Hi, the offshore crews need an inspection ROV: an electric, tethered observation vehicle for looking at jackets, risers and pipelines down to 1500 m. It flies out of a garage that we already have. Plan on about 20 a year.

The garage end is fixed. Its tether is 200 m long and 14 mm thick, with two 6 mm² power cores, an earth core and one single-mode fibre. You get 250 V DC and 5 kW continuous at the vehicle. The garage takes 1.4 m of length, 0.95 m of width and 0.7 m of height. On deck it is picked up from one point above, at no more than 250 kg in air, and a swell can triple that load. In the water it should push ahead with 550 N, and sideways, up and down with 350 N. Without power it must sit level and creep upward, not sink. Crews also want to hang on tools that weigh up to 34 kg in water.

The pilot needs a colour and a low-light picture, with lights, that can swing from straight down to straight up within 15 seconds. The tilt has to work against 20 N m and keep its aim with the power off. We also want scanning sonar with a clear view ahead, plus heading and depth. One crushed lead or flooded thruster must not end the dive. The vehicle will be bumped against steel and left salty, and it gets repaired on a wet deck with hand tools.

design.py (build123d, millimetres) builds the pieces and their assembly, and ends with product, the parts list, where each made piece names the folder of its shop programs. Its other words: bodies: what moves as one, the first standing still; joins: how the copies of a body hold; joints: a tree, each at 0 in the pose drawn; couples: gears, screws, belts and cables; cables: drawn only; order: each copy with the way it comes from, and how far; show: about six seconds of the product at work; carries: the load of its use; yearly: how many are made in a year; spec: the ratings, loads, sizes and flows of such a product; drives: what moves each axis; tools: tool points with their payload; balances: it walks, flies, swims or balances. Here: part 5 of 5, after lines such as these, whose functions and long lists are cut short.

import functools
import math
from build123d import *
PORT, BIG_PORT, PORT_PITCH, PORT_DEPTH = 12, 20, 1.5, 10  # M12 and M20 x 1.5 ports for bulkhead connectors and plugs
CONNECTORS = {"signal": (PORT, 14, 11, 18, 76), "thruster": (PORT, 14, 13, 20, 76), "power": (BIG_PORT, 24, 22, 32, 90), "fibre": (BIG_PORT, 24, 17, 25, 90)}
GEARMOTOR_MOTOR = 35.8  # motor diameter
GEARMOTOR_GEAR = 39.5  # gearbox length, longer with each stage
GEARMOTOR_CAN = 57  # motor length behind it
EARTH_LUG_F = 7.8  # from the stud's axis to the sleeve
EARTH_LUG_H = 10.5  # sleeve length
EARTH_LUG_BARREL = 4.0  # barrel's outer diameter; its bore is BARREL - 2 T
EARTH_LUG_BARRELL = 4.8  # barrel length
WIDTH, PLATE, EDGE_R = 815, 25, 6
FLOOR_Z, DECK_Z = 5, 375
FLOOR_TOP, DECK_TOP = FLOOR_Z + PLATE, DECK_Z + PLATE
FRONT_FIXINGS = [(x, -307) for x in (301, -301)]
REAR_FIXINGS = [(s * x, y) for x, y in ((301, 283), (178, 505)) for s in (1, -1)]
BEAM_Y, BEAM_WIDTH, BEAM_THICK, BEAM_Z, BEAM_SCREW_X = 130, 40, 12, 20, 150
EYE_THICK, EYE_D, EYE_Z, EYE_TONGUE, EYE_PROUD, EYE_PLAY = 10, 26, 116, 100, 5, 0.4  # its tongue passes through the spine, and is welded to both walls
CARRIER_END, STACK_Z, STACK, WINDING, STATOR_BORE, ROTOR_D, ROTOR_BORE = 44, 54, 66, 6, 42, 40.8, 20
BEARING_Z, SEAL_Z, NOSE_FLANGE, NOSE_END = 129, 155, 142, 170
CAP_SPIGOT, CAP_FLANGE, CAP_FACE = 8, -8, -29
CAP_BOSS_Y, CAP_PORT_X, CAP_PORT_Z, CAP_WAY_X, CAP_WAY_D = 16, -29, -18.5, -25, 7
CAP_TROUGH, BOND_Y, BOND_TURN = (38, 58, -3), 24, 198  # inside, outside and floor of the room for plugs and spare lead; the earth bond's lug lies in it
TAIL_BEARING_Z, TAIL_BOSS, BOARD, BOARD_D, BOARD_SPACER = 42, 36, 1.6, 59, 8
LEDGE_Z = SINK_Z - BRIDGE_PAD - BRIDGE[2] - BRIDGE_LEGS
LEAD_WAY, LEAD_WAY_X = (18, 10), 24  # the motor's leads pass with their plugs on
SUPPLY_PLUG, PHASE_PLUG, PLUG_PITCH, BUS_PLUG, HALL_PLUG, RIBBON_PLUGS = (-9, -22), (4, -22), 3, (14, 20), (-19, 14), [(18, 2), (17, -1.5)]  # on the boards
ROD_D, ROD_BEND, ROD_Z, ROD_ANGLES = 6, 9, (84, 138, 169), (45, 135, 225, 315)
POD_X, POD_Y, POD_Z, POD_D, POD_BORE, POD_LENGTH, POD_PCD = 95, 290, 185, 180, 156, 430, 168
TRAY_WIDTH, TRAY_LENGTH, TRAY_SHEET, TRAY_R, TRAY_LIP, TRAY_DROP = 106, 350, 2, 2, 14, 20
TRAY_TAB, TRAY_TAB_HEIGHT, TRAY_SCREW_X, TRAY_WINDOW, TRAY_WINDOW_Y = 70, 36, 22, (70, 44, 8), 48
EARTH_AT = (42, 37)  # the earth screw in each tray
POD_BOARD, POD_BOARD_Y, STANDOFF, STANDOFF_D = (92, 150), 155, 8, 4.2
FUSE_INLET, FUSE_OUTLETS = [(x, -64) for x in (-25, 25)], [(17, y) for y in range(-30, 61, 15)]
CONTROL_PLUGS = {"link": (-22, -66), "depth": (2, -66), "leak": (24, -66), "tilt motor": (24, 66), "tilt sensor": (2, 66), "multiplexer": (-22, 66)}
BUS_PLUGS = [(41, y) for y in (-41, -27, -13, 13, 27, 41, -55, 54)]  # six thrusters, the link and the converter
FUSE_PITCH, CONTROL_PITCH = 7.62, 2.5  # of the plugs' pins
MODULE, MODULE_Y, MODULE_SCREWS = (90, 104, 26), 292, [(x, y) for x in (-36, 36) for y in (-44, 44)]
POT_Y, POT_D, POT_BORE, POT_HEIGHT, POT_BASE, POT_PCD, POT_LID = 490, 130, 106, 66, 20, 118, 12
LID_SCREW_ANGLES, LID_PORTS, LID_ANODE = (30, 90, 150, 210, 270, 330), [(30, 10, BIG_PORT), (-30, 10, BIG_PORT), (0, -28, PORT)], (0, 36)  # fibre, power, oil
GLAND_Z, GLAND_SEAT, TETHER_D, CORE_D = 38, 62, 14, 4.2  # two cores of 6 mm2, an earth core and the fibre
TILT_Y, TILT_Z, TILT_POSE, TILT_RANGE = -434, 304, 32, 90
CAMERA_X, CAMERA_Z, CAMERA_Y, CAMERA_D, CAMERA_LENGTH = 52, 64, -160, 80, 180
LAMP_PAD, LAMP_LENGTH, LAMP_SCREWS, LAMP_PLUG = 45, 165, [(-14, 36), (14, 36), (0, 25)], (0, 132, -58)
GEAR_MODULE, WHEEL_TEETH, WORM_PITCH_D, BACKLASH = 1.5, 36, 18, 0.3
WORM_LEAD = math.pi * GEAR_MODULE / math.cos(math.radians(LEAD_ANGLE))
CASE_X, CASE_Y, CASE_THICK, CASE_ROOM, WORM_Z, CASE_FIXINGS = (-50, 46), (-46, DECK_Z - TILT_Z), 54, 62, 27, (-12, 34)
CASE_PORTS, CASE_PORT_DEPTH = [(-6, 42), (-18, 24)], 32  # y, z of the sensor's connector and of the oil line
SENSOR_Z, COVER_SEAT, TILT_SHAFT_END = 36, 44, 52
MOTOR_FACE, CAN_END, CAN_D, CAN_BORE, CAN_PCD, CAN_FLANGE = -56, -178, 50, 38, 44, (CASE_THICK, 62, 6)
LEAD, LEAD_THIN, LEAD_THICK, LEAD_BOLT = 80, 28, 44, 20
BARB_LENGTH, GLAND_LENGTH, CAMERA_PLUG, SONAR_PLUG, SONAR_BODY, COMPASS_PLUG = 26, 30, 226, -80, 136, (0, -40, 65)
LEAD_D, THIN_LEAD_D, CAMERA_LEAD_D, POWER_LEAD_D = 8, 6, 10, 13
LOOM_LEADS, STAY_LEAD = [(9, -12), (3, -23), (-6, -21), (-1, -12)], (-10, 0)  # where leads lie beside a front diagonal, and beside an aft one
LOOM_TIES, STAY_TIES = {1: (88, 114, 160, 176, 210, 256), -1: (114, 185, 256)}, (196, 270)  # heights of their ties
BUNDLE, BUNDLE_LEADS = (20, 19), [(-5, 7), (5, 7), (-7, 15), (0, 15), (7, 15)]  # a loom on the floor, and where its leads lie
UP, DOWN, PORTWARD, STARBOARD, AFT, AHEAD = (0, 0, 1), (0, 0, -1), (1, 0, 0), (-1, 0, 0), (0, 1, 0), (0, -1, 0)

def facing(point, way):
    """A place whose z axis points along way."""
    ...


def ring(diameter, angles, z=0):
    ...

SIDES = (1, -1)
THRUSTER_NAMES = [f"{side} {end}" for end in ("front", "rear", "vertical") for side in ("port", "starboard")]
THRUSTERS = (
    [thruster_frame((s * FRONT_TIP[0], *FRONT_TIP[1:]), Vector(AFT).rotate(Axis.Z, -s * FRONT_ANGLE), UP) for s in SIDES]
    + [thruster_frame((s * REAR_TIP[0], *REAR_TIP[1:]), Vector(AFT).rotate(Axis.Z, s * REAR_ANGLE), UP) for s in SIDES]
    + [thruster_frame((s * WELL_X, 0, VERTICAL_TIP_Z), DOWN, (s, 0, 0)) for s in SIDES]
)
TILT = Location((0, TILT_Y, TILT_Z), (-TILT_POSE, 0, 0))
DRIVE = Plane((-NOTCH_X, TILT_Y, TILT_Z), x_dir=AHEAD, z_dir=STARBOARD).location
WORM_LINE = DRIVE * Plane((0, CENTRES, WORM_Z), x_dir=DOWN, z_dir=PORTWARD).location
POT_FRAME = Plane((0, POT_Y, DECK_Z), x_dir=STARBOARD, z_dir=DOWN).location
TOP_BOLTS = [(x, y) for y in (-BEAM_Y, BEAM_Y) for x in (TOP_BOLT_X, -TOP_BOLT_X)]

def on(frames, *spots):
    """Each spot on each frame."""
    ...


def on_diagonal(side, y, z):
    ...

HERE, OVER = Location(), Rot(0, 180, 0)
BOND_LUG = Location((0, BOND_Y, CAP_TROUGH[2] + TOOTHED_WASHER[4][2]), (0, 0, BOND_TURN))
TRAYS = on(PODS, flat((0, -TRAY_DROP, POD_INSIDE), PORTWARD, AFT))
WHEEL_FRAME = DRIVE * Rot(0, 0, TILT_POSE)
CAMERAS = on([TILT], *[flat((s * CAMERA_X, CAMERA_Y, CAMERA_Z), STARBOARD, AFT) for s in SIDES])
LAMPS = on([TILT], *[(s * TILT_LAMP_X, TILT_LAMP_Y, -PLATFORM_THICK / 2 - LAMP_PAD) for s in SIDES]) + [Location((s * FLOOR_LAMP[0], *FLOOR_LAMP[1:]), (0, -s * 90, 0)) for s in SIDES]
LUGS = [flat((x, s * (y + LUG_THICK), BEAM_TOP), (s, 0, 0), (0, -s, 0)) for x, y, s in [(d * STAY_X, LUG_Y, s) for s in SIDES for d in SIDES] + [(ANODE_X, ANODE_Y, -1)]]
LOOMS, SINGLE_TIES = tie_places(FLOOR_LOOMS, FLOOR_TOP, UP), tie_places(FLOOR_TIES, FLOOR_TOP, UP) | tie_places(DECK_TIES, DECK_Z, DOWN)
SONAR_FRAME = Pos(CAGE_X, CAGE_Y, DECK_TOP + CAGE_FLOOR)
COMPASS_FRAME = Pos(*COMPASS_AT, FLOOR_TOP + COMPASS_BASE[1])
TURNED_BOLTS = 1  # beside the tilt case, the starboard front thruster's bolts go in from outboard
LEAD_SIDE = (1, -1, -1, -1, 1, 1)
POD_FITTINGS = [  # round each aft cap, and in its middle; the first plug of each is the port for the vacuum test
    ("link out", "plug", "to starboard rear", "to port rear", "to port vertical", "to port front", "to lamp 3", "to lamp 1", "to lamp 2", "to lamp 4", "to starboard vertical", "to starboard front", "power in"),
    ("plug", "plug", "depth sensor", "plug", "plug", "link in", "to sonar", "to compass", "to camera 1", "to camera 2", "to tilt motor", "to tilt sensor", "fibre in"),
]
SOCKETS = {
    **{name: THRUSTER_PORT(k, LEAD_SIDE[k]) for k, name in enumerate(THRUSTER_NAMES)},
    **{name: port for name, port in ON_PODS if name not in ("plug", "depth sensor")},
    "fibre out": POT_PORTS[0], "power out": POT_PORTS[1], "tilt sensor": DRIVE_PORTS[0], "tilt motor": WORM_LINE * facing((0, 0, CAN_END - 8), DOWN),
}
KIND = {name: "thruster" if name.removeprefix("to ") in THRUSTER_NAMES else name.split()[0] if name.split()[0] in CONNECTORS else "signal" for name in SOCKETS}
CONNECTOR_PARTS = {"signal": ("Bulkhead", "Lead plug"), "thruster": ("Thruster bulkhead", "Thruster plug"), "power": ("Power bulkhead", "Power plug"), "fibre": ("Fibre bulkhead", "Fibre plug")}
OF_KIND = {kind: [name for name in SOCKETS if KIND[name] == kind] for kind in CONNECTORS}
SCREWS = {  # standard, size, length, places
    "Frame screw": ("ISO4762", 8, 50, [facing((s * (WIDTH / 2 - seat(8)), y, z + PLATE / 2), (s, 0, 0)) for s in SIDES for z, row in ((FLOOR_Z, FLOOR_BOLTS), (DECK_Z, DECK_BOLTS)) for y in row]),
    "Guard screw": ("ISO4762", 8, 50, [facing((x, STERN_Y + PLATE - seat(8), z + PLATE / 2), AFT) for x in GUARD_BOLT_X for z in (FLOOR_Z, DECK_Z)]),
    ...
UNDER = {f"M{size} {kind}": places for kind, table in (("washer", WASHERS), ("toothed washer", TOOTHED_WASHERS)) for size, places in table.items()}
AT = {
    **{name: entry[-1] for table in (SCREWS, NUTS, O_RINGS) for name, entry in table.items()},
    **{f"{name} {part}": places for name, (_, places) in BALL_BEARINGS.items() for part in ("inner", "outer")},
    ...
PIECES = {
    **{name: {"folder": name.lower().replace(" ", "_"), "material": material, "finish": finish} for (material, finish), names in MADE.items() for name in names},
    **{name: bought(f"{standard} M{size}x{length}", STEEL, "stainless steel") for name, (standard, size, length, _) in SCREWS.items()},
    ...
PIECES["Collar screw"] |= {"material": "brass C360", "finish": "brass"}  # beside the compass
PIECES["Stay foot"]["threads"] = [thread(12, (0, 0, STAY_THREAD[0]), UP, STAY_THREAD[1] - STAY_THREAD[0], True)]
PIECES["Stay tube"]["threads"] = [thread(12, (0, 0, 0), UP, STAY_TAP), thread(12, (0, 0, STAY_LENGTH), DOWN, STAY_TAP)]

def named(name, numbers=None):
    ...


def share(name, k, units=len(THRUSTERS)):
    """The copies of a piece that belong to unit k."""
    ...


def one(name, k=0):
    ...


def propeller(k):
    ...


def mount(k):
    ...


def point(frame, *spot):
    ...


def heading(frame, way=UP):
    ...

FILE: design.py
CAMERA_PARTS = [[one(f"{kind} camera{part}") for part in ("", " bezel", " lens", " window")] for kind in ("Colour", "Mono")]
LAMP_PARTS = [[one(part, k) for part in ("Lamp", "Lamp lens", "Lamp sleeve")] for k in range(len(LAMPS))]
UNITS = range(len(THRUSTERS))
WASHER_OF = {copy: one(name, k) for name, places in UNDER.items() for k, copy in enumerate(places)}
BODIES = {  # the diaphragms' pistons float with the oil's volume; they are drawn as filled and listed with the frame
    "frame": ["Floor-1"],
    "platform": [c for name in ("Tilt platform", "Bumper", "Camera cradle", "Camera clamp", "Tilt pivot", "Tilt shaft", "Worm wheel", "Wheel key", "Tilt sensor rotor", "Wheel bearing inner", "Cover bearing inner", "Platform barrel", "Tilt lamp screw", "Cradle screw", "Camera clamp screw", "Bumper screw", "Bumper nut", "Trunnion screw") for c in named(name)] + sum(CAMERA_PARTS + LAMP_PARTS[:2], []),
    "worm": [one(name) for name in ("Worm", "Worm circlip", "Worm set screw", "Gearmotor shaft", "Worm bearing inner", "Worm tip bearing inner")],
    **{f"{THRUSTER_NAMES[k]} rotor": [propeller(k)] + [c for name in ("Thruster shaft", "Seal track", "Rotor", "Nose bearing inner", "Tail bearing inner", "Drive pin", "Spinner", "Spinner screw") for c in share(name, k)] for k in UNITS},
}
BODIES["platform"] += [WASHER_OF[c] for c in BODIES["platform"] if c in WASHER_OF]
JOINS = [
    # The lift frame and the guards are TIG welded
    *[[c, "Spine-1", "weld"] for c in named("Top beam") + named("Lift eye")],
    *[[one("Beam sleeve", k), one("Top beam", y > 0), "weld"] for k, (_, y) in enumerate(TOP_BOLTS)],
    *[[one("Diagonal", k), one(beam, k // 2), "weld"] for k in range(4) for beam in ("Top beam", "Bottom beam")],
    *[[one("Lug", k), one("Bottom beam", k < 2), "weld"] for k in range(len(LUGS))],
    *[[rod, band, "weld"] for k in UNITS for rod, angle in zip(share("Guard rod", k), ROD_ANGLES) for band in (share("Clamp band", k)[90 < angle < 270], one("Duct band", k))],
    *[[half, one("Clamp liner", k), "clamp"] for k in UNITS for half in share("Clamp band", k)],
    *[[sleeve, mount(k), "press"] for k in UNITS for sleeve in share("Hanger sleeve", k)],
    *[[liner, one("Pod tube", k), "linked"] for k in range(2) for liner in share("Pod liner", k, 2)],
    *[[one(a, k), one(b, k), how] for k in UNITS for a, b, how in (("Clamp liner", "Thruster housing", "linked"), ("Power module", "Thruster power board", "solder"), ("Module pad", "Bearing carrier", "glue"))],
    *[[one(a, k), one(b, k), "glue"] for k in UNITS for a, b in (("Stator", "Thruster housing"), ("Rotor", "Thruster shaft"), ("Seal track", "Thruster shaft"))],
    *[[c, one(seat, k), "press"] for k in UNITS for name, seat in (("Lip seal", "Thruster nose"), ("Nose bearing inner", "Thruster shaft"), ("Tail bearing inner", "Thruster shaft"), ("Drive pin", "Thruster shaft")) for c in share(name, k)],
    *[[c, one("Tray", k), "press"] for k in range(2) for c in share("Standoff", k, 2)],
    *[[a, b, "press"] for a, b in (("Tilt seal-1", "Tilt case-1"), ("Wheel bearing outer-1", "Tilt case-1"), ("Cover bearing outer-1", "Tilt cover-1"), ("Wheel bearing inner-1", "Tilt shaft-1"), ("Worm tip bearing outer-1", "Tilt case-1"), ("Worm bearing inner-1", "Worm-1"), ("Pivot bush-1", "Tilt cheek-1"))],
    *[["Hose clip-1", c, "clamp"] for c in ("Compensator-1", "Compensator chock-1")],
    ["Compass base-1", "Compass-1", "clamp"],
    *[[c, parts[0], "clamp"] for c in named("Camera clamp") for parts in CAMERA_PARTS],
    *[[c, one("Diagonal", 2 * (place.position.Y > 0) + (place.position.X < 0)), "tie"] for name in ("Cable tie", "Diagonal tie") for c, place in zip(named(name), AT[name])],
    *[[c, "Deck-1" if place.position.Z > FLOOR_TOP + 1 else "Floor-1", "tie"] for name in ("Loom tie", "Lead tie") for c, place in zip(named(name), AT[name])],
    ["Sonar head-1", "Sonar-1", "glue"],  # the boot comes bonded to its body
]
JOINTS = [
    {"name": "tilt", "type": "hinge", "on": "frame", "moves": "platform", "at": [0, TILT_Y, TILT_Z], "axis": list(STARBOARD), "range": [-TILT_RANGE - TILT_POSE, TILT_RANGE - TILT_POSE]},
    {"name": "worm", "type": "hinge", "on": "frame", "moves": "worm", "at": point(WORM_LINE, 0, 0, 0), "axis": heading(WORM_LINE)},
    *[{"name": name, "type": "hinge", "on": "frame", "moves": f"{name} rotor", "at": point(frame, 0, 0, BEARING_Z), "axis": heading(frame)} for name, frame in zip(THRUSTER_NAMES, THRUSTERS)],
]
DRIVES = [
    {"joint": "tilt", "by": ["Gearmotor motor-1", "Gearmotor shaft-1"], "rated": 20, "peak": 27, "speed": 18, "brake": False},  # 1.5 N m, or 2 at the current limit, x 36 x 0.38; the worm locks itself
    *[{"joint": name, "by": [one("Stator", k), one("Rotor", k)], "rated": 4.2, "peak": 7.5, "speed": 9000, "brake": False} for k, name in enumerate(THRUSTER_NAMES)],  # about 20 kgf each
]


# Order of assembly

def put(names, way, travel=60, **more):
    return {"put": [names] if isinstance(names, str) else list(names), "from": list(way), "travel": travel, **more}


def along(names, way=UP, travel=None):
    """Steps that bring copies in along their own axis, each after its washer; copies that come the same way share a step."""
    steps = {}
    for copy in [WASHER_OF[c] for c in names if c in WASHER_OF] + names:
        name, _, number = copy.rpartition("-")
        way_in = heading(AT[name][int(number) - 1], way)
        steps.setdefault((name, *[round(v, 3) for v in way_in]), put([], way_in, travel or (SCREWS[name][2] + 2 if name in SCREWS else 24)))["put"].append(copy)
    return list(steps.values())


def fit(*names):
    return [step for name in names for step in along(named(name))]


def group(name, steps, way, travel):
    return [{"group": name, "steps": steps}, put(f"@{name}", way, travel)]


def first(*names):
    return [{"put": list(names)}]


def connectors(*sockets):
    return [put([one(part, OF_KIND[KIND[name]].index(name)) for part in CONNECTOR_PARTS[KIND[name]]], heading(SOCKETS[name]), 14) for name in sockets]


def bearing(name, k, way, travel):
    return [put([one(f"{name} inner", k), one(f"{name} outer", k)], way, travel)]


def thruster_steps(k):
    """The motor's leads are threaded through the carrier before it goes in, and are plugged in from the open end; the end cap's follow as it is offered up."""
    frame, label, own = THRUSTERS[k], THRUSTER_NAMES[k], lambda name: share(name, k)
    ahead, astern, sideways = heading(frame, DOWN), heading(frame), heading(frame, STARBOARD)
    screwed = lambda *names: [step for name in names for step in along(own(name))]
    nose = first(*own("Thruster nose")) + [put(own("Nose O-ring"), ahead, 10)]
    rotor = first(*own("Thruster shaft")) + [put(own("Rotor"), ahead, 95), *bearing("Tail bearing", k, ahead, 12), *bearing("Nose bearing", 2 * k, astern, 80), *bearing("Nose bearing", 2 * k + 1, astern, 80), put(own("Seal track"), astern, 65)]
    bridge = [put(own("Module pad"), ahead, 30), put(own("Power module"), ahead, 30), *along(own("Bridge screw"), travel=32), put(own("Thruster power board"), ahead, 30)]  # the module's legs are soldered once the board is fast
    driver = first(*own("Bearing carrier")) + [put(own("Bearing shim"), astern, 12), *bridge, *screwed("Board spacer"), put(own("Thruster control board"), ahead, 15), *screwed("Thruster board screw")]
    bond = [put(own("Bond washer"), astern, 15), put([one(f"Earth lug {part}", len(TRAYS) + k) for part in ("terminal", "sleeve")], astern, 15), *along(own("Bond screw"), travel=20)]
    cap = first(*own("End cap")) + [put(own("End cap O-ring"), astern, 10), *[put(own(name), ahead, 35) for name in ("Diaphragm", "Diaphragm sleeve", "Diaphragm piston", "Diaphragm spring", "Diaphragm cover")], *screwed("Cover screw"), *connectors(label), *bond]
    half, other_half = own("Clamp band")
    guard = first(half) + [put(other_half, sideways, 20)] + [step for rod in own("Guard rod") for step in along([rod], PORTWARD)] + [put(own("Duct band"), astern, 30)]
    return [
        *first(*own("Thruster housing")), put(own("Stator") + own("Winding"), ahead, 130),
        *group(f"{label} nose", nose, astern, 20), *screwed("Nose screw"),
        *group(f"{label} shaft", rotor, ahead, 210), *group(f"{label} driver", driver, ahead, 50),
        *group(f"{label} end cap", cap, ahead, 20), *screwed("End cap screw", "Fill valve"), *[put(seal, astern, 60) for seal in own("Lip seal")],
        {"put": own("Clamp liner"), "in_place": "wound"}, *group(f"{label} guard", guard, astern, 135), *screwed("Jaw screw", "Jaw nut"),
        put(own("Drive pin"), sideways, 26), put(propeller(k), astern, 45), put(own("Spinner"), astern, 20), *screwed("Spinner screw"),
        put(own("Duct"), astern, 90), *screwed("Duct screw"),
    ]


def bolted(k):
    if k != TURNED_BOLTS:
        return along(share("Clamp washer", k) + share("Clamp bolt", k) + share("Clamp nut", k))
    from_below = lambda name, out: {"put": share(name, k), "path": [heading(THRUSTERS[k], (-out, 0, 0)), [0, 0, -160]]}
    return along(share("Clamp bolt", k)) + [from_below("Clamp washer", 22), from_below("Clamp nut", 20.5)]

def pod_steps(k):
    """Cap and tray are wired on the bench, and slide in as one. In service they draw out together, once the stern guard and the rear thruster behind them are off."""
    own = lambda name: share(name, k, 2)
    rings = lambda n: [step for c in share("Pod O-ring", n, 4)[::-1] for step in along([c], DOWN)]
    plugs = [c for name in ("Port plug", "Depth sensor") for c, place in zip(named(name), AT[name]) if (place.position.X < 0) == k]
    tray = first(*own("Tray")) + [put(own("Standoff"), DOWN, 12), *along(own("Earth screw")), put([one(f"Earth lug {part}", k) for part in ("terminal", "sleeve")], UP, 12), *along(own("Earth nut"))]
    contents = [put(("Fuse board-1", "Control board-1")[k], UP, 80), *along(own("Pod board screw"), UP, 80), put(("Converter-1", "Multiplexer-1")[k], UP, 80), put(own("Heat shoe"), DOWN, 20), *along(own("Module screw"))]
    aft = first(*own("Pod cap")) + rings(2 * k) + along(plugs) + connectors(*[name for name in POD_FITTINGS[k] if name in SOCKETS]) + group(f"tray {k + 1}", tray, AHEAD, 30) + along(own("Tray screw"), UP, TRAY_LENGTH + 20) + contents
    front = first(*own("Pod front cap")) + rings(2 * k + 1) + along([one("Plug anode", k)])
    return first(one("Pod tube", k)) + [{"put": own("Pod liner"), "in_place": "wound"}] + group(f"aft cap {k + 1}", aft, AFT, 370) + group(f"front cap {k + 1}", front, AHEAD, 30) + along(own("Pod screw"))


TILT_UP, TILT_DOWN = heading(TILT), heading(TILT, DOWN)
PLATFORM_STEPS = [
    *first("Tilt platform-1"), *fit("Platform barrel"), put("Tilt pivot-1", PORTWARD), put("Tilt shaft-1", STARBOARD), *fit("Trunnion screw"),
    *[put(parts, TILT_DOWN) for parts in LAMP_PARTS[:2]], *fit("Tilt lamp screw"), put(named("Camera cradle"), TILT_UP), *fit("Cradle screw"),
    put("Bumper-1", TILT_DOWN), *fit("Bumper screw", "Bumper nut"), *[put(parts, TILT_UP) for parts in CAMERA_PARTS], put(named("Camera clamp"), TILT_UP), *fit("Camera clamp screw"),
]
TILT_STEPS = [
    *PLATFORM_STEPS,
    *group("tilt case", first("Tilt case-1") + [put("Tilt seal-1", STARBOARD), *bearing("Wheel bearing", 0, STARBOARD, 60), *bearing("Worm tip bearing", 0, AFT, 90), *along(["Bleed screw-2"])], STARBOARD, 70),
    {"put": ["Wheel key-1"], "path": [[5 * v for v in heading(WHEEL_FRAME, PORTWARD)], [-40, 0, 0]]}, put("Worm wheel-1", STARBOARD, 45),
    {"group": "worm drive", "steps": [
        *first("Motor can-1"), put(["Gearmotor gearbox-1", "Gearmotor motor-1", "Gearmotor shaft-1"], AFT, 150), *fit("Gearmotor screw"), put("Can O-ring-1", AHEAD, 15),
        *group("can plug", first("Can plug-1") + [put("Can plug O-ring-1", AHEAD, 10)] + connectors("tilt motor"), AFT, 15), *fit("Can plug screw"),
        *group("worm", first("Worm-1") + bearing("Worm bearing", 0, AFT, 30) + [put("Worm circlip-1", AFT, 20)] + fit("Worm set screw"), AHEAD, 25),  # the set screw is then tightened through the can's slot
    ]},
    put("@worm drive", AFT, 85, lead=WORM_LEAD, at=point(WORM_LINE, 0, 0, 0)), *fit("Can screw"),
    *along(["Hose fitting-2"]), *connectors("tilt sensor"),  # the connector's long tail is joined to the sensor outside the case
    *group("tilt cover", first("Tilt cover-1") + [put("Tilt cover O-ring-1", PORTWARD, 12), *bearing("Cover bearing", 0, PORTWARD, 15), put(["Tilt sensor-1", "Tilt sensor rotor-1"], PORTWARD, 15), *fit("Sensor screw")], STARBOARD, 30),
    *fit("Tilt cover screw"),
    *group("cheek", first("Tilt cheek-1") + [put("Pivot bush-1", STARBOARD, 20), *fit("Cheek barrel")], PORTWARD, 30),
]
LID_STEPS = first("Termination lid-1") + [put("Lid O-ring-1", UP, 12)] + along(["Hose fitting-1", "Plug anode-3"]) + connectors("fibre out", "power out")
POT_STEPS = [  # the tether's cores are joined to the finished lid outside the pot, and their spare turn is coiled in as it goes on
    *first("Termination pot-1"), *fit("Tether gland"), *along(["Bleed screw-1"]), *group("lid", LID_STEPS, DOWN, 20), *fit("Lid screw"),
]
LIFT_FRAME_STEPS = [
    *first("Spine-1"), put("Top beam-1", AHEAD), put("Top beam-2", AFT), put(named("Beam sleeve"), UP), put("Lift eye-1", UP), put(named("Diagonal"), DOWN),
    put(named("Bottom beam"), DOWN), put(named("Lug", (1, 2)), AFT), put(named("Lug", (3, 4, 5)), AHEAD),
]
DECK_STEPS = [
    *first("Deck-1"), *fit("Deck barrel"),
    *[step for k in range(4) for step in group(f"{THRUSTER_NAMES[k]} hanger", first(mount(k)) + along(share("Hanger sleeve", k) + share("Hanger barrel", k, 4)), DOWN, 30) + along(share("Hanger screw", k, 5))],
    put(named("Cage"), UP), *fit("Cage screw"), put(["Sonar-1", "Sonar head-1"], UP, 280), *fit("Sonar screw"),
    *group("camera tilt", TILT_STEPS, DOWN, 220), *fit("Tilt case screw"), *along(named("Hanger screw", (9, 10))),
    *[step for k in range(4) for step in group(THRUSTER_NAMES[k], thruster_steps(k), DOWN, 260) + bolted(k)],
    *group("termination", POT_STEPS, DOWN, 60), *fit("Pot screw"),
]
ORDER = [  # leads are plugged in as their units go on. Thrusters and the compensator's circuit are evacuated and filled through their valves, and bled; the oil is not drawn
    *first("Floor-1"), *fit("Floor barrel"),
    *[step for k in range(2) for step in group(f"saddle {k + 1}", first(one("Pod saddle", k)) + along(share("Saddle barrel", k, 2)), UP, 60)], *fit("Saddle screw"),
    *group("lift frame", LIFT_FRAME_STEPS, UP, 150), *fit("Beam screw"),
    *[step for k in range(2) for step in ({"group": f"pod {k + 1}", "steps": pod_steps(k)}, {"put": [f"@pod {k + 1}"], "path": [[0, 0, 6], [0, 800, 0]]})],
    {"put": ["Pod strap-1"], "path": [[0, 0, 62], [0, -600, 0]]}, put("Pod strap-2", UP, 240), *fit("Strap screw"),
    *[step for k in range(2) for step in group(f"stay {k + 1}", first(one("Stay foot", k)) + [put(one("Stay nut", k), UP, 40), put(one("Stay tube", k), UP, 30)], AFT, 40)],
    put("Disc anode-1", AHEAD, 20), *fit("Lug screw", "Lug nut"),
    put("Compensator chock-1", UP), *fit("Chock screw"), *group("compensator", first("Compensator-1") + fit("Compensator nipple", "Fill coupling"), UP, 100), {"put": ["Hose clip-1"], "in_place": "opened"},
    put(named("Lamp bracket"), UP), *fit("Lamp foot screw", "Lamp foot nut"), *[put(parts, UP, 100) for parts in LAMP_PARTS[2:]], *fit("Floor lamp screw"),
    put("Compass base-1", UP), *fit("Compass screw"), put("Compass-1", UP), *fit("Collar screw"), put(named("Tapped lead"), UP),
    *[put([c for name in ("Thin lead", "Thick lead") for c, place in zip(named(name), AT[name]) if place.position.Z == FLOOR_TOP + level], UP) for level in (0, LEAD_THIN, 2 * LEAD_THIN)],
    *fit("Short lead screw", "Stern lead screw", "Middle lead screw", "Long lead screw", "Lead nut"),
    *group("deck", DECK_STEPS, UP, 450), *fit("Top beam screw", "Top beam nut", "Stay screw"),
    put("Port side plate-1", PORTWARD), put("Starboard side plate-1", STARBOARD), *fit("Frame screw", "Beam end screw", "Name plate", "Name plate screw"),
    *[step for k in (4, 5) for step in group(THRUSTER_NAMES[k], thruster_steps(k) + group(f"{THRUSTER_NAMES[k]} bracket", first(mount(k)) + along(share("Hanger sleeve", k)), heading(THRUSTERS[k], AFT), 60) + bolted(k), UP, 300)], *fit("Bracket screw", "Bracket nut"),
    *[{"put": named(f"{name} tie"), "in_place": "tied"} for name in ("Cable", "Diagonal", "Loom", "Lead")],
    put("Stern guard-1", AFT), *fit("Guard screw"),
    *[step for end in ("Front", "Rear") for step in group(f"{end} float", first(f"{end} float skin-1") + [{"put": [f"{end} float core-1"], "in_place": "poured"}], UP, 220)],
    *along(named("Float washer"), UP, 50), *fit("Float screw"),
    *[{"put": [one(name, k)], "path": [[0, 0, -22], [0, 120, 0] if y > REAR_FIXINGS[0][1] else [math.copysign(140, x), 0, 0]]} for name in ("Deck washer", "Float nut") for k, (x, y) in enumerate(FRONT_FIXINGS + REAR_FIXINGS)],
]


# Electrics
# The surface unit watches the line's insulation, and its stop button opens the contactor, and so cuts every drive. It sends 3 kV down the lift umbilical to a
# transformer and rectifier in the garage, which is lowered to the working depth. All these are left out; the tether from the garage is 200 m long.
# 250 V DC, 20 A, and 34 A at peak: tether (2 x 6 mm2, 1.2 ohm: 274 V at no load, 233 V at peak), termination pot, 50 A lead, port pod's fuse board with 470 uF.
#   Six thrusters, 3 A each and 5.4 A at peak: a 6.3 A ceramic fuse for DC, a 10 A lead, the power board's 15 A bridge, three phase wires. The Hall sensors go to its control board.
#   A bridge stops its propeller by shorting the windings, and so sends nothing back up the line.
#   Converter, 1.8 A: a 3 A ceramic fuse for DC.
# 24 V, 16 A, isolated from the 250 V by the converter, which limits each output: four lamps, 2.5 A each, on two dimmed outputs; 4 A over the link lead to the starboard pod.
#   Control board: the tilt motor (1.2 A, H-bridge), its potentiometer, the depth sensor (a 16-bit converter: steps of 2.5 cm), and a leak probe in the bottom of each pod.
#   Multiplexer: two cameras, sonar and compass, each with a 1 A fuse in the 24 V core of its wire in the pod, and the fibre, which reaches the tether through two optical connectors. Thrust falls to zero when telemetry is lost.
# 12 V, 3 A, from the converter: the fuse board shares it out, with RS485, to the six thrusters' control boards, 0.1 A each. The converter's dimmers and the link lead get RS485.
#   Each thruster's branch has a 250 mA fuse behind 4.7 ohm, and 330 ohm in each bus wire: a crushed lead or a flooded thruster leaves the other five and the link at work.
#   The converter's lead ends in a JST XH plug of 3 A, and the branches' and the link's in Molex PicoBlade plugs, so that neither fits the other's socket
#   Each thruster isolates both, and makes the 5 V for its controller and Hall sensors. Its bridge drops the 15 V for the gates from the 250 V.
# The tether's earth core is bonded to both trays and, by each lead, to its connector's shell and to a lug in the thruster's end cap.
#   A toothed washer carries it across every anodised joint, and the bare bearing carrier is clamped between bare faces; so the anodes guard every housing,
#   and the surface unit sees a fault or water in any of them.
# The thrusters have no brakes and the vehicle has no fan.

def leaves(place, length, body="frame"):
    return [body, point(place, 0, 0, length), heading(place)]


def enters(place, length):
    return ["frame", point(place, 0, 0, length), heading(place, DOWN)]


def cable(diameter, finish, *stations):
    """A station is an end; or a place in a tie, along whose z the cable runs; or a plain point, which it passes on its way from the one before to the next."""
    spots = [s.position if isinstance(s, Location) else Vector(s[1] if isinstance(s, list) else s) for s in stations]
    legs = [Vector()] + [(b - a).normalized() for a, b in zip(spots, spots[1:])] + [Vector()]

    def through(station, spot, way):
        if isinstance(station, Location):
            axis = Vector(heading(station))
            way = axis * way.dot(axis)
        return station if isinstance(station, list) else ["frame", [round(v, 3) for v in spot], [round(v, 4) for v in way.normalized()]]

    return {"d": diameter, "finish": finish, "through": [through(s, spot, before + after) for s, spot, before, after in zip(stations, spots, legs, legs[1:])]}


def lead(start, end, *stations, diameter=LEAD_D, finish="black rubber"):
    mated = lambda name: (SOCKETS[name], CONNECTORS[KIND[name]][-1])
    return cable(diameter, finish, leaves(*mated(start)) if isinstance(start, str) else start, *stations, enters(*mated(end)))


def wire(frame, diameter, finish, *stations):
    """Inside a housing: each station is a point and a direction in that housing's coordinates."""
    return {"d": diameter, "finish": finish, "through": [["frame", point(frame, *spot), heading(frame, way)] for spot, way in stations]}


def on_platform(spot, way):
    return ["platform", point(TILT, *spot), heading(TILT, Vector(way).normalized())]


def tied(name):
    return on(SINGLE_TIES[name], (0, LEAD_D / 2, 0))


def in_loom(name, k):
    return on(LOOMS[name], (*BUNDLE_LEADS[k], 0))


def on_front_diagonal(side, k, *heights):
    return on([on_diagonal(side, -BEAM_Y, z) for z in heights], (*LOOM_LEADS[k], 0))


def on_aft_diagonal(side):
    return on([on_diagonal(side, BEAM_Y, z) for z in reversed(STAY_TIES)], (*STAY_LEAD, 0))


def coiled(radius, z, *angles):
    """Stations round a housing's axis."""
    return [(spot, Vector(AFT).rotate(Axis.Z, a + 180 * (angles[0] > angles[-1]))) for a, spot in zip(angles, ring(2 * radius, angles, z))]


def tether_wires():
    """Each has a spare turn in the pot, so that the lid comes 250 mm clear of it."""
    gland, roof, (fibre_x, fibre_y, _), (x, y, _) = PORT_DEPTH - GLAND_SEAT, POT_BASE + 6, *LID_PORTS[:2]
    into_lid = lambda x, y: [((x, y, z), UP) for z in (POT_HEIGHT - 9, POT_HEIGHT + POT_LID - PORT_DEPTH)]

    def core(diameter, colour, out, up):
        turn = [station for k in range(6) for station in coiled(42 + out, GLAND_Z + up + (roof - GLAND_Z) * min(k, 4) / 4, 60 * k)]
        inward = [((30 + out, -8, roof + up), AFT), *[((dx, y + out, roof + up), STARBOARD) for dx in (10, x + 16)], ((x + up, y + out, roof + 16), UP)]
        return wire(POT_FRAME, diameter, colour, ((out, gland, GLAND_Z + up), AFT), *turn, *inward, *into_lid(x + up, y + out))

    fibre = [((0, gland, GLAND_Z + 5.5), AFT), *coiled(49, GLAND_Z + 9, 0, 60, 120, 180), ((-20, -34, GLAND_Z + 9), PORTWARD), ((20, -10, GLAND_Z + 6), (0.5, 0.87, 0))]
    return [
        *[core(CORE_D, colour, s * CORE_D / 2, 0) for s, colour in POLES], core(2, "green and yellow plastic", 0, 3),
        wire(POT_FRAME, 2, "orange plastic", *fibre, *into_lid(fibre_x, fibre_y)),
    ]


def sensor_wire():
    """Its spare 80 mm are tied to the sensor's lower ear, clear of the wheel."""
    y, z = CASE_PORTS[0]
    round_below = coiled(25, SENSOR_Z + 0.5, 235, 270, 305, 340)
    return wire(DRIVE, 2, "grey plastic", ((CASE_X[0] + PORT_DEPTH, y, z), PORTWARD), ((-30, y - 1, z - 2), (0.9, -0.3, -0.3)), *round_below, ((25, 2, SENSOR_Z + 2.5), AFT), ((15, 8.5, SENSOR_Z + 4), STARBOARD))


def thruster_wires(k):
    """Their spare length lies round the end cap's trough."""
    frame, side, floor, power, control = THRUSTERS[k], LEAD_SIDE[k], CAP_TROUGH[2], LEDGE_Z - BOARD, LEDGE_Z - 2 * BOARD - BOARD_SPACER
    inward = lambda dx, dy: [((CAP_PORT_X + 2 + dx, side * (CAP_BOSS_Y - PORT_DEPTH), CAP_PORT_Z + side * dy), (0, -side, 0)), ((CAP_WAY_X + dx, dy, CAP_PORT_Z + 9), UP), ((CAP_WAY_X + dx, dy, floor - 1), UP)]
    from_motor = lambda y: [((LEAD_WAY_X, y, z), DOWN) for z in (STACK_Z - WINDING, CAP_SPIGOT)]
    plugged = lambda plug, pin, z: [((-plug[0] - pin * PLUG_PITCH, plug[1], level), UP) for level in (CAP_SPIGOT, z)]
    to_lug = [(tuple((BOND_LUG * Pos(EARTH_LUG_F + x, 0, EARTH_LUG_BARREL / 2)).position), heading(BOND_LUG, STARBOARD)) for x in (EARTH_LUG_H, EARTH_LUG_BARRELL - 1)]
    (ax, ay), (bx, by) = RIBBON_PLUGS
    return [
        *[wire(frame, 1.5, colour, *inward(-1, s), *coiled(22 + s, 4.5, 155, 100, 50, 0, -42), *plugged(SUPPLY_PLUG, -s / 2, power)) for s, colour in POLES],
        wire(frame, 1, "grey plastic", *inward(1.5, -1.5), *coiled(27.5, -1, 205, 260, 315, 370, 415, 460), *plugged(BUS_PLUG, 0, control)),
        wire(frame, 1, "green and yellow plastic", *inward(1.5, 1.5), ((CAP_WAY_X, 8, floor + 4), AFT), *to_lug),
        wire(frame, 0.8, "white plastic", ((-ax, ay, power - 1), STARBOARD), ((-ax - 4.5, ay, power - 1), STARBOARD), ((-ax - 9, 0, (power + control) / 2 - 1), DOWN), ((-ax - 4.5, by, control - 1), PORTWARD), ((-bx, by, control - 1), PORTWARD)),
        *[wire(frame, 1.5, f"{colour} plastic", *from_motor(2 * pin - 3), *coiled(24 + 1.6 * pin, 1, -28, -50, -70), *plugged(PHASE_PLUG, pin, power)) for pin, colour in ((-1, "yellow"), (0, "green"), (1, "blue"))],
        wire(frame, 1.5, "grey plastic", *from_motor(3), ((22, 8.5, 2), AFT), *plugged(HALL_PLUG, 0, control)),
    ]


def pod_wire(port, end, finish="grey plastic", diameter=2, aside=0, height=62):
    """From the back of a connector, along over the tray, and down to a plug. Those from the lower ports rise through the tray's window."""
    tray = TRAYS[port.position.X < 0]
    x, y, z = (tray.inverse() * port * Pos(aside, 0, -PORT_DEPTH)).position
    level = height + (z - TRAY_DROP) / 10
    stations = [((x, y, z), AFT), ((x, 4, z), AFT)]
    if z < 0:
        stations.append(((0.7 * x, TRAY_WINDOW_Y, 0), UP))
    if end[1] > POD_BOARD_Y - 40:
        stations.append((((x + end[0]) / 2, TRAY_WINDOW_Y + 30, level), AFT))
    return wire(tray, diameter, finish, *stations, ((end[0], end[1] - 20, level), AFT), ((*end[:2], level - 20), DOWN), (end, DOWN))


def pod_pair(port, end, pitch):
    """Plus and minus, to two terminals that lie pitch apart across the tray."""
    return [pod_wire(port, (end[0] + s * pitch / 2, *end[1:]), colour, aside=1.2 * s) for s, colour in POLES]


def earth_wire(k, port):
    x, y, z = (TRAYS[k].inverse() * port * Pos(0, 3.5, -PORT_DEPTH)).position
    lug = (EARTH_AT[0] - EARTH_LUG_F - EARTH_LUG_BARRELL + 1, EARTH_AT[1], EARTH_LUG_BARREL / 2)
    return wire(TRAYS[k], 2, "green and yellow plastic", ((x, y, z), AFT), ((x, 6, z), AFT), ((2, lug[1] - 6, 14), DOWN), ((14, *lug[1:]), PORTWARD), (lug, PORTWARD))


def leak_probe(k, start, way):
    """A twin wire whose ends lie in a sponge in the bottom of the pod."""
    bottom = TRAY_DROP - POD_BORE / 2 + 2
    return wire(TRAYS[k], 2, "white plastic", (start, way), ((16, TRAY_WINDOW_Y + 4, 22), (0, way[1], -1)), ((12, TRAY_WINDOW_Y + 6, -10), DOWN), ((0, POD_BOARD_Y - 40, bottom), AFT))


def on_board(spot, aside=0):
    return (spot[0] + aside, POD_BOARD_Y + spot[1], STANDOFF - TRAY_SHEET + BOARD)


def on_module(x, row=0):
    """Its plugs stand in two rows on top."""
    return (x, MODULE_Y - MODULE[1] / 2 + 10 + 24 * row, MODULE[2])


def jumpers(tray, start, end, pitch):
    spots = [(start, UP), (((start[0] + end[0]) / 2, (start[1] + end[1]) / 2, 48), AFT), (end, DOWN)]
    return [wire(tray, 2, colour, *[((x + s * pitch / 2, y, z), way) for (x, y, z), way in spots]) for s, colour in POLES]


POLES = ((-1, "red plastic"), (1, "black plastic"))
ORANGE, YELLOW, OIL = "#f06414 rubber", "#eeb020 rubber", "#d8dcd2 plastic"
LAMP_LEAVES = [leaves(place * facing(LAMP_PLUG, AFT), 0, "platform" if k < 2 else "frame") for k, place in enumerate(LAMPS)]
GRIP = [(0, 198, 673), (0, 115, 658), (0, 39, 631), (0, -34, 594), (8, -82, 548)]
CABLES = [
    cable(TETHER_D, YELLOW, (0, 690, 715), (0, 680, 676), (0, 620, 663), (0, 413, 674), *GRIP, (30, -92, 470), (33, -84, 400), (33, -62, 340), (24, 0, 316), (0, 130, 326), *[enters(AT["Tether gland"][0], z) for z in (GLAND_LENGTH, -PORT_DEPTH)]),
    cable(TETHER_D + 4, "#b8a060 fabric", *GRIP),  # the braided grip, and its loop through the lift eye
    cable(4, "steel", GRIP[-2], (-18, -28, 540), (-22, -4, 505), (0, 0, DECK_Z + EYE_Z + 9), (22, -4, 505), (18, -28, 540), (2, -34, 592)),
    # Leads; those on the platform hang in loops that take up its whole swing
    lead("power out", "power in", (39, 497, 178), (61, 484, 161), (82, 461, 161), diameter=POWER_LEAD_D),
    lead("fibre out", "fibre in", (-47, 490, 171), (-81, 456, 168)),
    lead("link out", "link in", (0, 428, 200)),
    lead("port front", "to port front", (202, -491, 346), *tied("port front"), (193, -180, 340), *on_front_diagonal(1, 3, 256, 88), (347, -175, 51), (313, -219, 37), *in_loom("port bow", 1), (191, -223, 37), *in_loom("port", 0), (162, 416, 76), (150, 435, 163)),
    lead("starboard front", "to starboard front", (-177, -505, 84), (-208, -532, 107), (-210, -543, 210), (-212, -505, 285), (-238, -437, 325), (-294, -385, 360), *tied("starboard front"), (-266, -199, 351), (-215, -161, 310), *on_front_diagonal(-1, 2, 256, 114), (-346, -177, 51), (-312, -222, 37), *in_loom("starboard bow", 1), (-190, -223, 37), *in_loom("starboard", 1), (-125, 412, 36), *in_loom("stern", 1), (68, 455, 65), (52, 439, 151)),
    lead("port rear", "to port rear", (344, 333, 119), (311, 307, 149), (306, 304, 255), (309, 354, 338), *tied("port rear")[::-1], (110, 426, 343), (102, 436, 270)),
    lead("starboard rear", "to starboard rear", (-293, 283, 97), (-266, 244, 164), (-296, 286, 268), (-307, 357, 341), *tied("starboard rear")[::-1], (75, 420, 348), (87, 435, 271)),
    lead("port vertical", "to port vertical", (350, -37, 519), (332, -45, 444), (365, -13, 353), *tied("port vertical")[:1], (315, 137, 366), *tied("port vertical")[1:], (176, 147, 327), *on_aft_diagonal(1), (254, 147, 119), (186, 193, 57), *in_loom("port", 3)[3:], (150, 426, 90), (130, 445, 182)),
    lead("starboard vertical", "to starboard vertical", (-349, 37, 520), (-335, 46, 450), (-352, 34, 371), (-337, 98, 341), *tied("starboard vertical"), (-175, 144, 329), *on_aft_diagonal(-1), (-252, 146, 121), (-170, 195, 64), *in_loom("starboard", 3)[3:], (-110, 406, 50), *in_loom("stern", 0), (47, 409, 45), (78, 434, 84), (67, 429, 131)),
    lead(LAMP_LEAVES[0], "to lamp 1", on_platform((108, 36, -140), (1, 0, -1)), (144, -441, 112), (139, -363, 129), (94, -299, 146), (44, -254, 114), (14, -214, 58), *in_loom("middle", 2), (19, 238, 44), (97, 388, 46), (128, 436, 106), diameter=THIN_LEAD_D),
    lead(LAMP_LEAVES[1], "to lamp 2", on_platform((-55, 38, -130), (3, 0, -1)), (23, -386, 153), (87, -304, 163), (16, -248, 110), (1, -206, 52), *in_loom("middle", 3), (10, 243, 43), (61, 388, 40), (95, 435, 95), diameter=THIN_LEAD_D),  # its slack lies over the compensator, behind the port lamp
    lead(LAMP_LEAVES[2], "to lamp 3", (327, -330, 81), *tied("lamp 3"), (167, -257, 39), *in_loom("port", 4), (146, 404, 73), (146, 428, 139), diameter=THIN_LEAD_D),
    lead(LAMP_LEAVES[3], "to lamp 4", (-330, -327, 64), *tied("lamp 4"), (-168, -257, 41), *in_loom("starboard", 2), (-97, 382, 35), *in_loom("stern", 2), (66, 430, 95), (82, 422, 118), diameter=THIN_LEAD_D),
    lead(leaves(CAMERAS[0], CAMERA_PLUG, "platform"), "to camera 1", (44, -310, 268), (31, -344, 184), (-8, -402, 122), (-69, -401, 108), (-123, -318, 77), (-21, -236, 39), *in_loom("middle", 0), (-5, 242, 37), (-36, 397, 46), (-64, 432, 96), diameter=CAMERA_LEAD_D, finish=ORANGE),
    lead(leaves(CAMERAS[1], CAMERA_PLUG, "platform"), "to camera 2", (-98, -294, 270), (-138, -344, 204), (-117, -419, 138), (-15, -434, 101), (72, -406, 129), (61, -330, 178), (-7, -263, 131), (-17, -224, 61), *in_loom("middle", 1), (-17, 235, 38), (-52, 387, 42), (-88, 436, 90), diameter=CAMERA_LEAD_D, finish=ORANGE),
    lead(leaves(SONAR_FRAME * OVER, -SONAR_PLUG), "to sonar", (296, -486, 294), (344, -459, 329), *tied("sonar"), (265, -187, 348), (217, -153, 312), *on_front_diagonal(1, 0, 256, 88), (357, -182, 53), (304, -227, 47), *in_loom("port bow", 0), (183, -229, 37), *in_loom("port", 1), (141, 394, 47), (81, 412, 36), *in_loom("stern", 3), (-51, 436, 91), (-50, 433, 148)),
    lead(leaves(COMPASS_FRAME * facing(COMPASS_PLUG, AHEAD), 0), "to compass", (304, 392, 102), (254, 410, 45), *tied("compass"), *in_loom("stern", 4), (-57, 444, 78), (-61, 427, 130), diameter=THIN_LEAD_D),
    lead("tilt sensor", "to tilt sensor", (-185, -190, 299), *on_front_diagonal(-1, 1, 256, 114), (-337, -177, 51), (-300, -219, 41), *in_loom("starboard bow", 4), (-193, -222, 45), *in_loom("starboard", 4), (-165, 409, 69), (-154, 433, 139), diameter=THIN_LEAD_D),
    lead("tilt motor", "to tilt motor", (-169, -148, 326), *on_front_diagonal(-1, 0, 256, 114), (-330, -170, 59), (-314, -223, 45), (-281, -240, 39), *in_loom("starboard bow", 0), (-183, -228, 39), *in_loom("starboard", 0), (-144, 384, 42), (-132, 437, 101), diameter=THIN_LEAD_D),
    # Oil hoses from the compensator to the pot and to the tilt case
    cable(LEAD_D, OIL, leaves(AT["Compensator nipple"][0], BARB_LENGTH), (208, -257, 79), (264, -192, 65), (294, -160, 100), *on_front_diagonal(1, 1, 160, 256), (170, -150, 310), (110, -98, 344), *tied("pot hose")[:1], (71, 132, 337), *tied("pot hose")[1:], (65, 387, 311), (38, 425, 227), enters(AT["Hose fitting"][0], BARB_LENGTH)),
    cable(LEAD_D, OIL, leaves(AT["Compensator nipple"][1], BARB_LENGTH), (198, -290, 80), (241, -206, 61), (276, -166, 91), *on_front_diagonal(1, 2, 160, 256), (158, -179, 310), (79, -248, 355), *tied("tilt hose"), (-99, -275, 336), (-148, -306, 299), enters(AT["Hose fitting"][1], BARB_LENGTH)),
    # Inside the housings
    *[each for k in UNITS for each in thruster_wires(k)],
    *tether_wires(),
    *[pod_wire(SOCKETS["power in"], on_board(pad), colour, CORE_D, s * CORE_D / 2, 36) for pad, (s, colour) in zip(FUSE_INLET, POLES)],
    earth_wire(0, SOCKETS["power in"]), earth_wire(1, SOCKETS["link in"]),
    *[core for name, plug in zip(THRUSTER_NAMES, FUSE_OUTLETS) for core in pod_pair(SOCKETS[f"to {name}"], on_board(plug), FUSE_PITCH)],
    *jumpers(TRAYS[0], on_board(FUSE_OUTLETS[-1]), on_module(20), FUSE_PITCH), *pod_pair(SOCKETS["link out"], on_module(-20), FUSE_PITCH),
    *[core for n, x in ((3, -27), (1, -9), (2, 9), (4, 27)) for core in pod_pair(SOCKETS[f"to lamp {n}"], on_module(x, 1), FUSE_PITCH)],
    *[pod_wire(SOCKETS[name], on_board(plug)) for name, plug in zip([f"to {name}" for name in THRUSTER_NAMES] + ["link out"], BUS_PLUGS)],
    wire(TRAYS[0], 2, "grey plastic", (on_board(BUS_PLUGS[-1]), UP), ((38, MODULE_Y - 60, 42), AFT), (on_module(34), DOWN)),
    *pod_pair(SOCKETS["link in"], on_board(CONTROL_PLUGS["link"], -CONTROL_PITCH), CONTROL_PITCH), *pod_pair(SOCKETS["to tilt motor"], on_board(CONTROL_PLUGS["tilt motor"]), CONTROL_PITCH),
    *[pod_wire(SOCKETS["link in"], end) for end in (on_board(CONTROL_PLUGS["link"], CONTROL_PITCH), on_board(CONTROL_PLUGS["leak"]))],
    leak_probe(0, tuple((TRAYS[0].inverse() * SOCKETS["link out"] * Pos(0, 2.5, -PORT_DEPTH)).position), AFT), leak_probe(1, on_board(CONTROL_PLUGS["leak"]), UP),
    *[pod_wire(port, on_board(CONTROL_PLUGS[plug]), diameter=3) for port, plug in ((AT["Depth sensor"][0], "depth"), (SOCKETS["to tilt sensor"], "tilt sensor"))],
    *jumpers(TRAYS[1], on_board(CONTROL_PLUGS["multiplexer"], -CONTROL_PITCH), on_module(-25), CONTROL_PITCH),
    wire(TRAYS[1], 2, "grey plastic", (on_board(CONTROL_PLUGS["multiplexer"], CONTROL_PITCH), UP), ((-18, MODULE_Y - 56, 48), AFT), (on_module(-17), DOWN)),
    pod_wire(SOCKETS["fibre in"], on_module(0), "orange plastic"),
    *[pod_wire(SOCKETS[f"to {name}"], on_module(x, 1), diameter=3) for name, x in (("sonar", -30), ("compass", -10), ("camera 1", 10), ("camera 2", 30))],
    sensor_wire(),
    *[wire(WORM_LINE, 1, colour, ((s * 3, 0, CAN_END + 2), UP), ((s * 4, 0, CAN_END + 8), UP), ((s * GEARMOTOR_MOTOR * 0.33, 0, MOTOR_FACE - GEARMOTOR_GEAR - GEARMOTOR_CAN - 5), UP)) for s, colour in zip(SIDES, ("red plastic", "black plastic"))],
]

FULL_AHEAD = {name: (-1) ** (k + 1) * 1080 for k, name in enumerate(THRUSTER_NAMES)}  # the vertical pair then lifts
product = {
    "name": "Electric observation ROV, six thrusters, 1500 m",
    "yearly": 20,
    "pieces": PIECES,
    "bodies": BODIES,
    "joins": JOINS,
    "joints": JOINTS,
    "couples": [{"follows": "worm", "drive": "tilt", "ratio": WHEEL_TEETH, "between": ["Worm-1", "Worm wheel-1"]}],
    "drives": DRIVES,
    "tools": [{"on": "Tilt platform-1", "at": point(TILT, 0, CAMERA_Y, CAMERA_Z), "payload_kg": 2}, {"on": "Floor-1", "at": [0, 0, FLOOR_Z], "payload_kg": 34}],
    "carries": [{"on": ["Floor-1"], "newtons": 340}],
    "balances": True,  # it swims
    "cables": CABLES,
    "order": ORDER,
    "show": [
        {"light": True, "seconds": 0.3},
        {"move": {"tilt": -TILT_POSE - 70, **{name: -FULL_AHEAD[name] for name in THRUSTER_NAMES[4:]}}, "seconds": 2},
        {"move": {"tilt": -TILT_POSE, **{name: FULL_AHEAD[name] for name in THRUSTER_NAMES[:4]}}, "seconds": 2},
        {"move": {"tilt": 45, **{name: 2 * FULL_AHEAD[name] * (k % 2) for k, name in enumerate(THRUSTER_NAMES[:4])}}, "seconds": 1.5},
        {"move": {"tilt": 0}, "seconds": 0.8},
    ],
    "spec": {"size": [WIDTH, 1255, 605], "grams": 200000, "volts": 250, "watts": 5000, "ip": 68, "loads": [{"joint": "tilt", "newton_metres": 20}]},
}
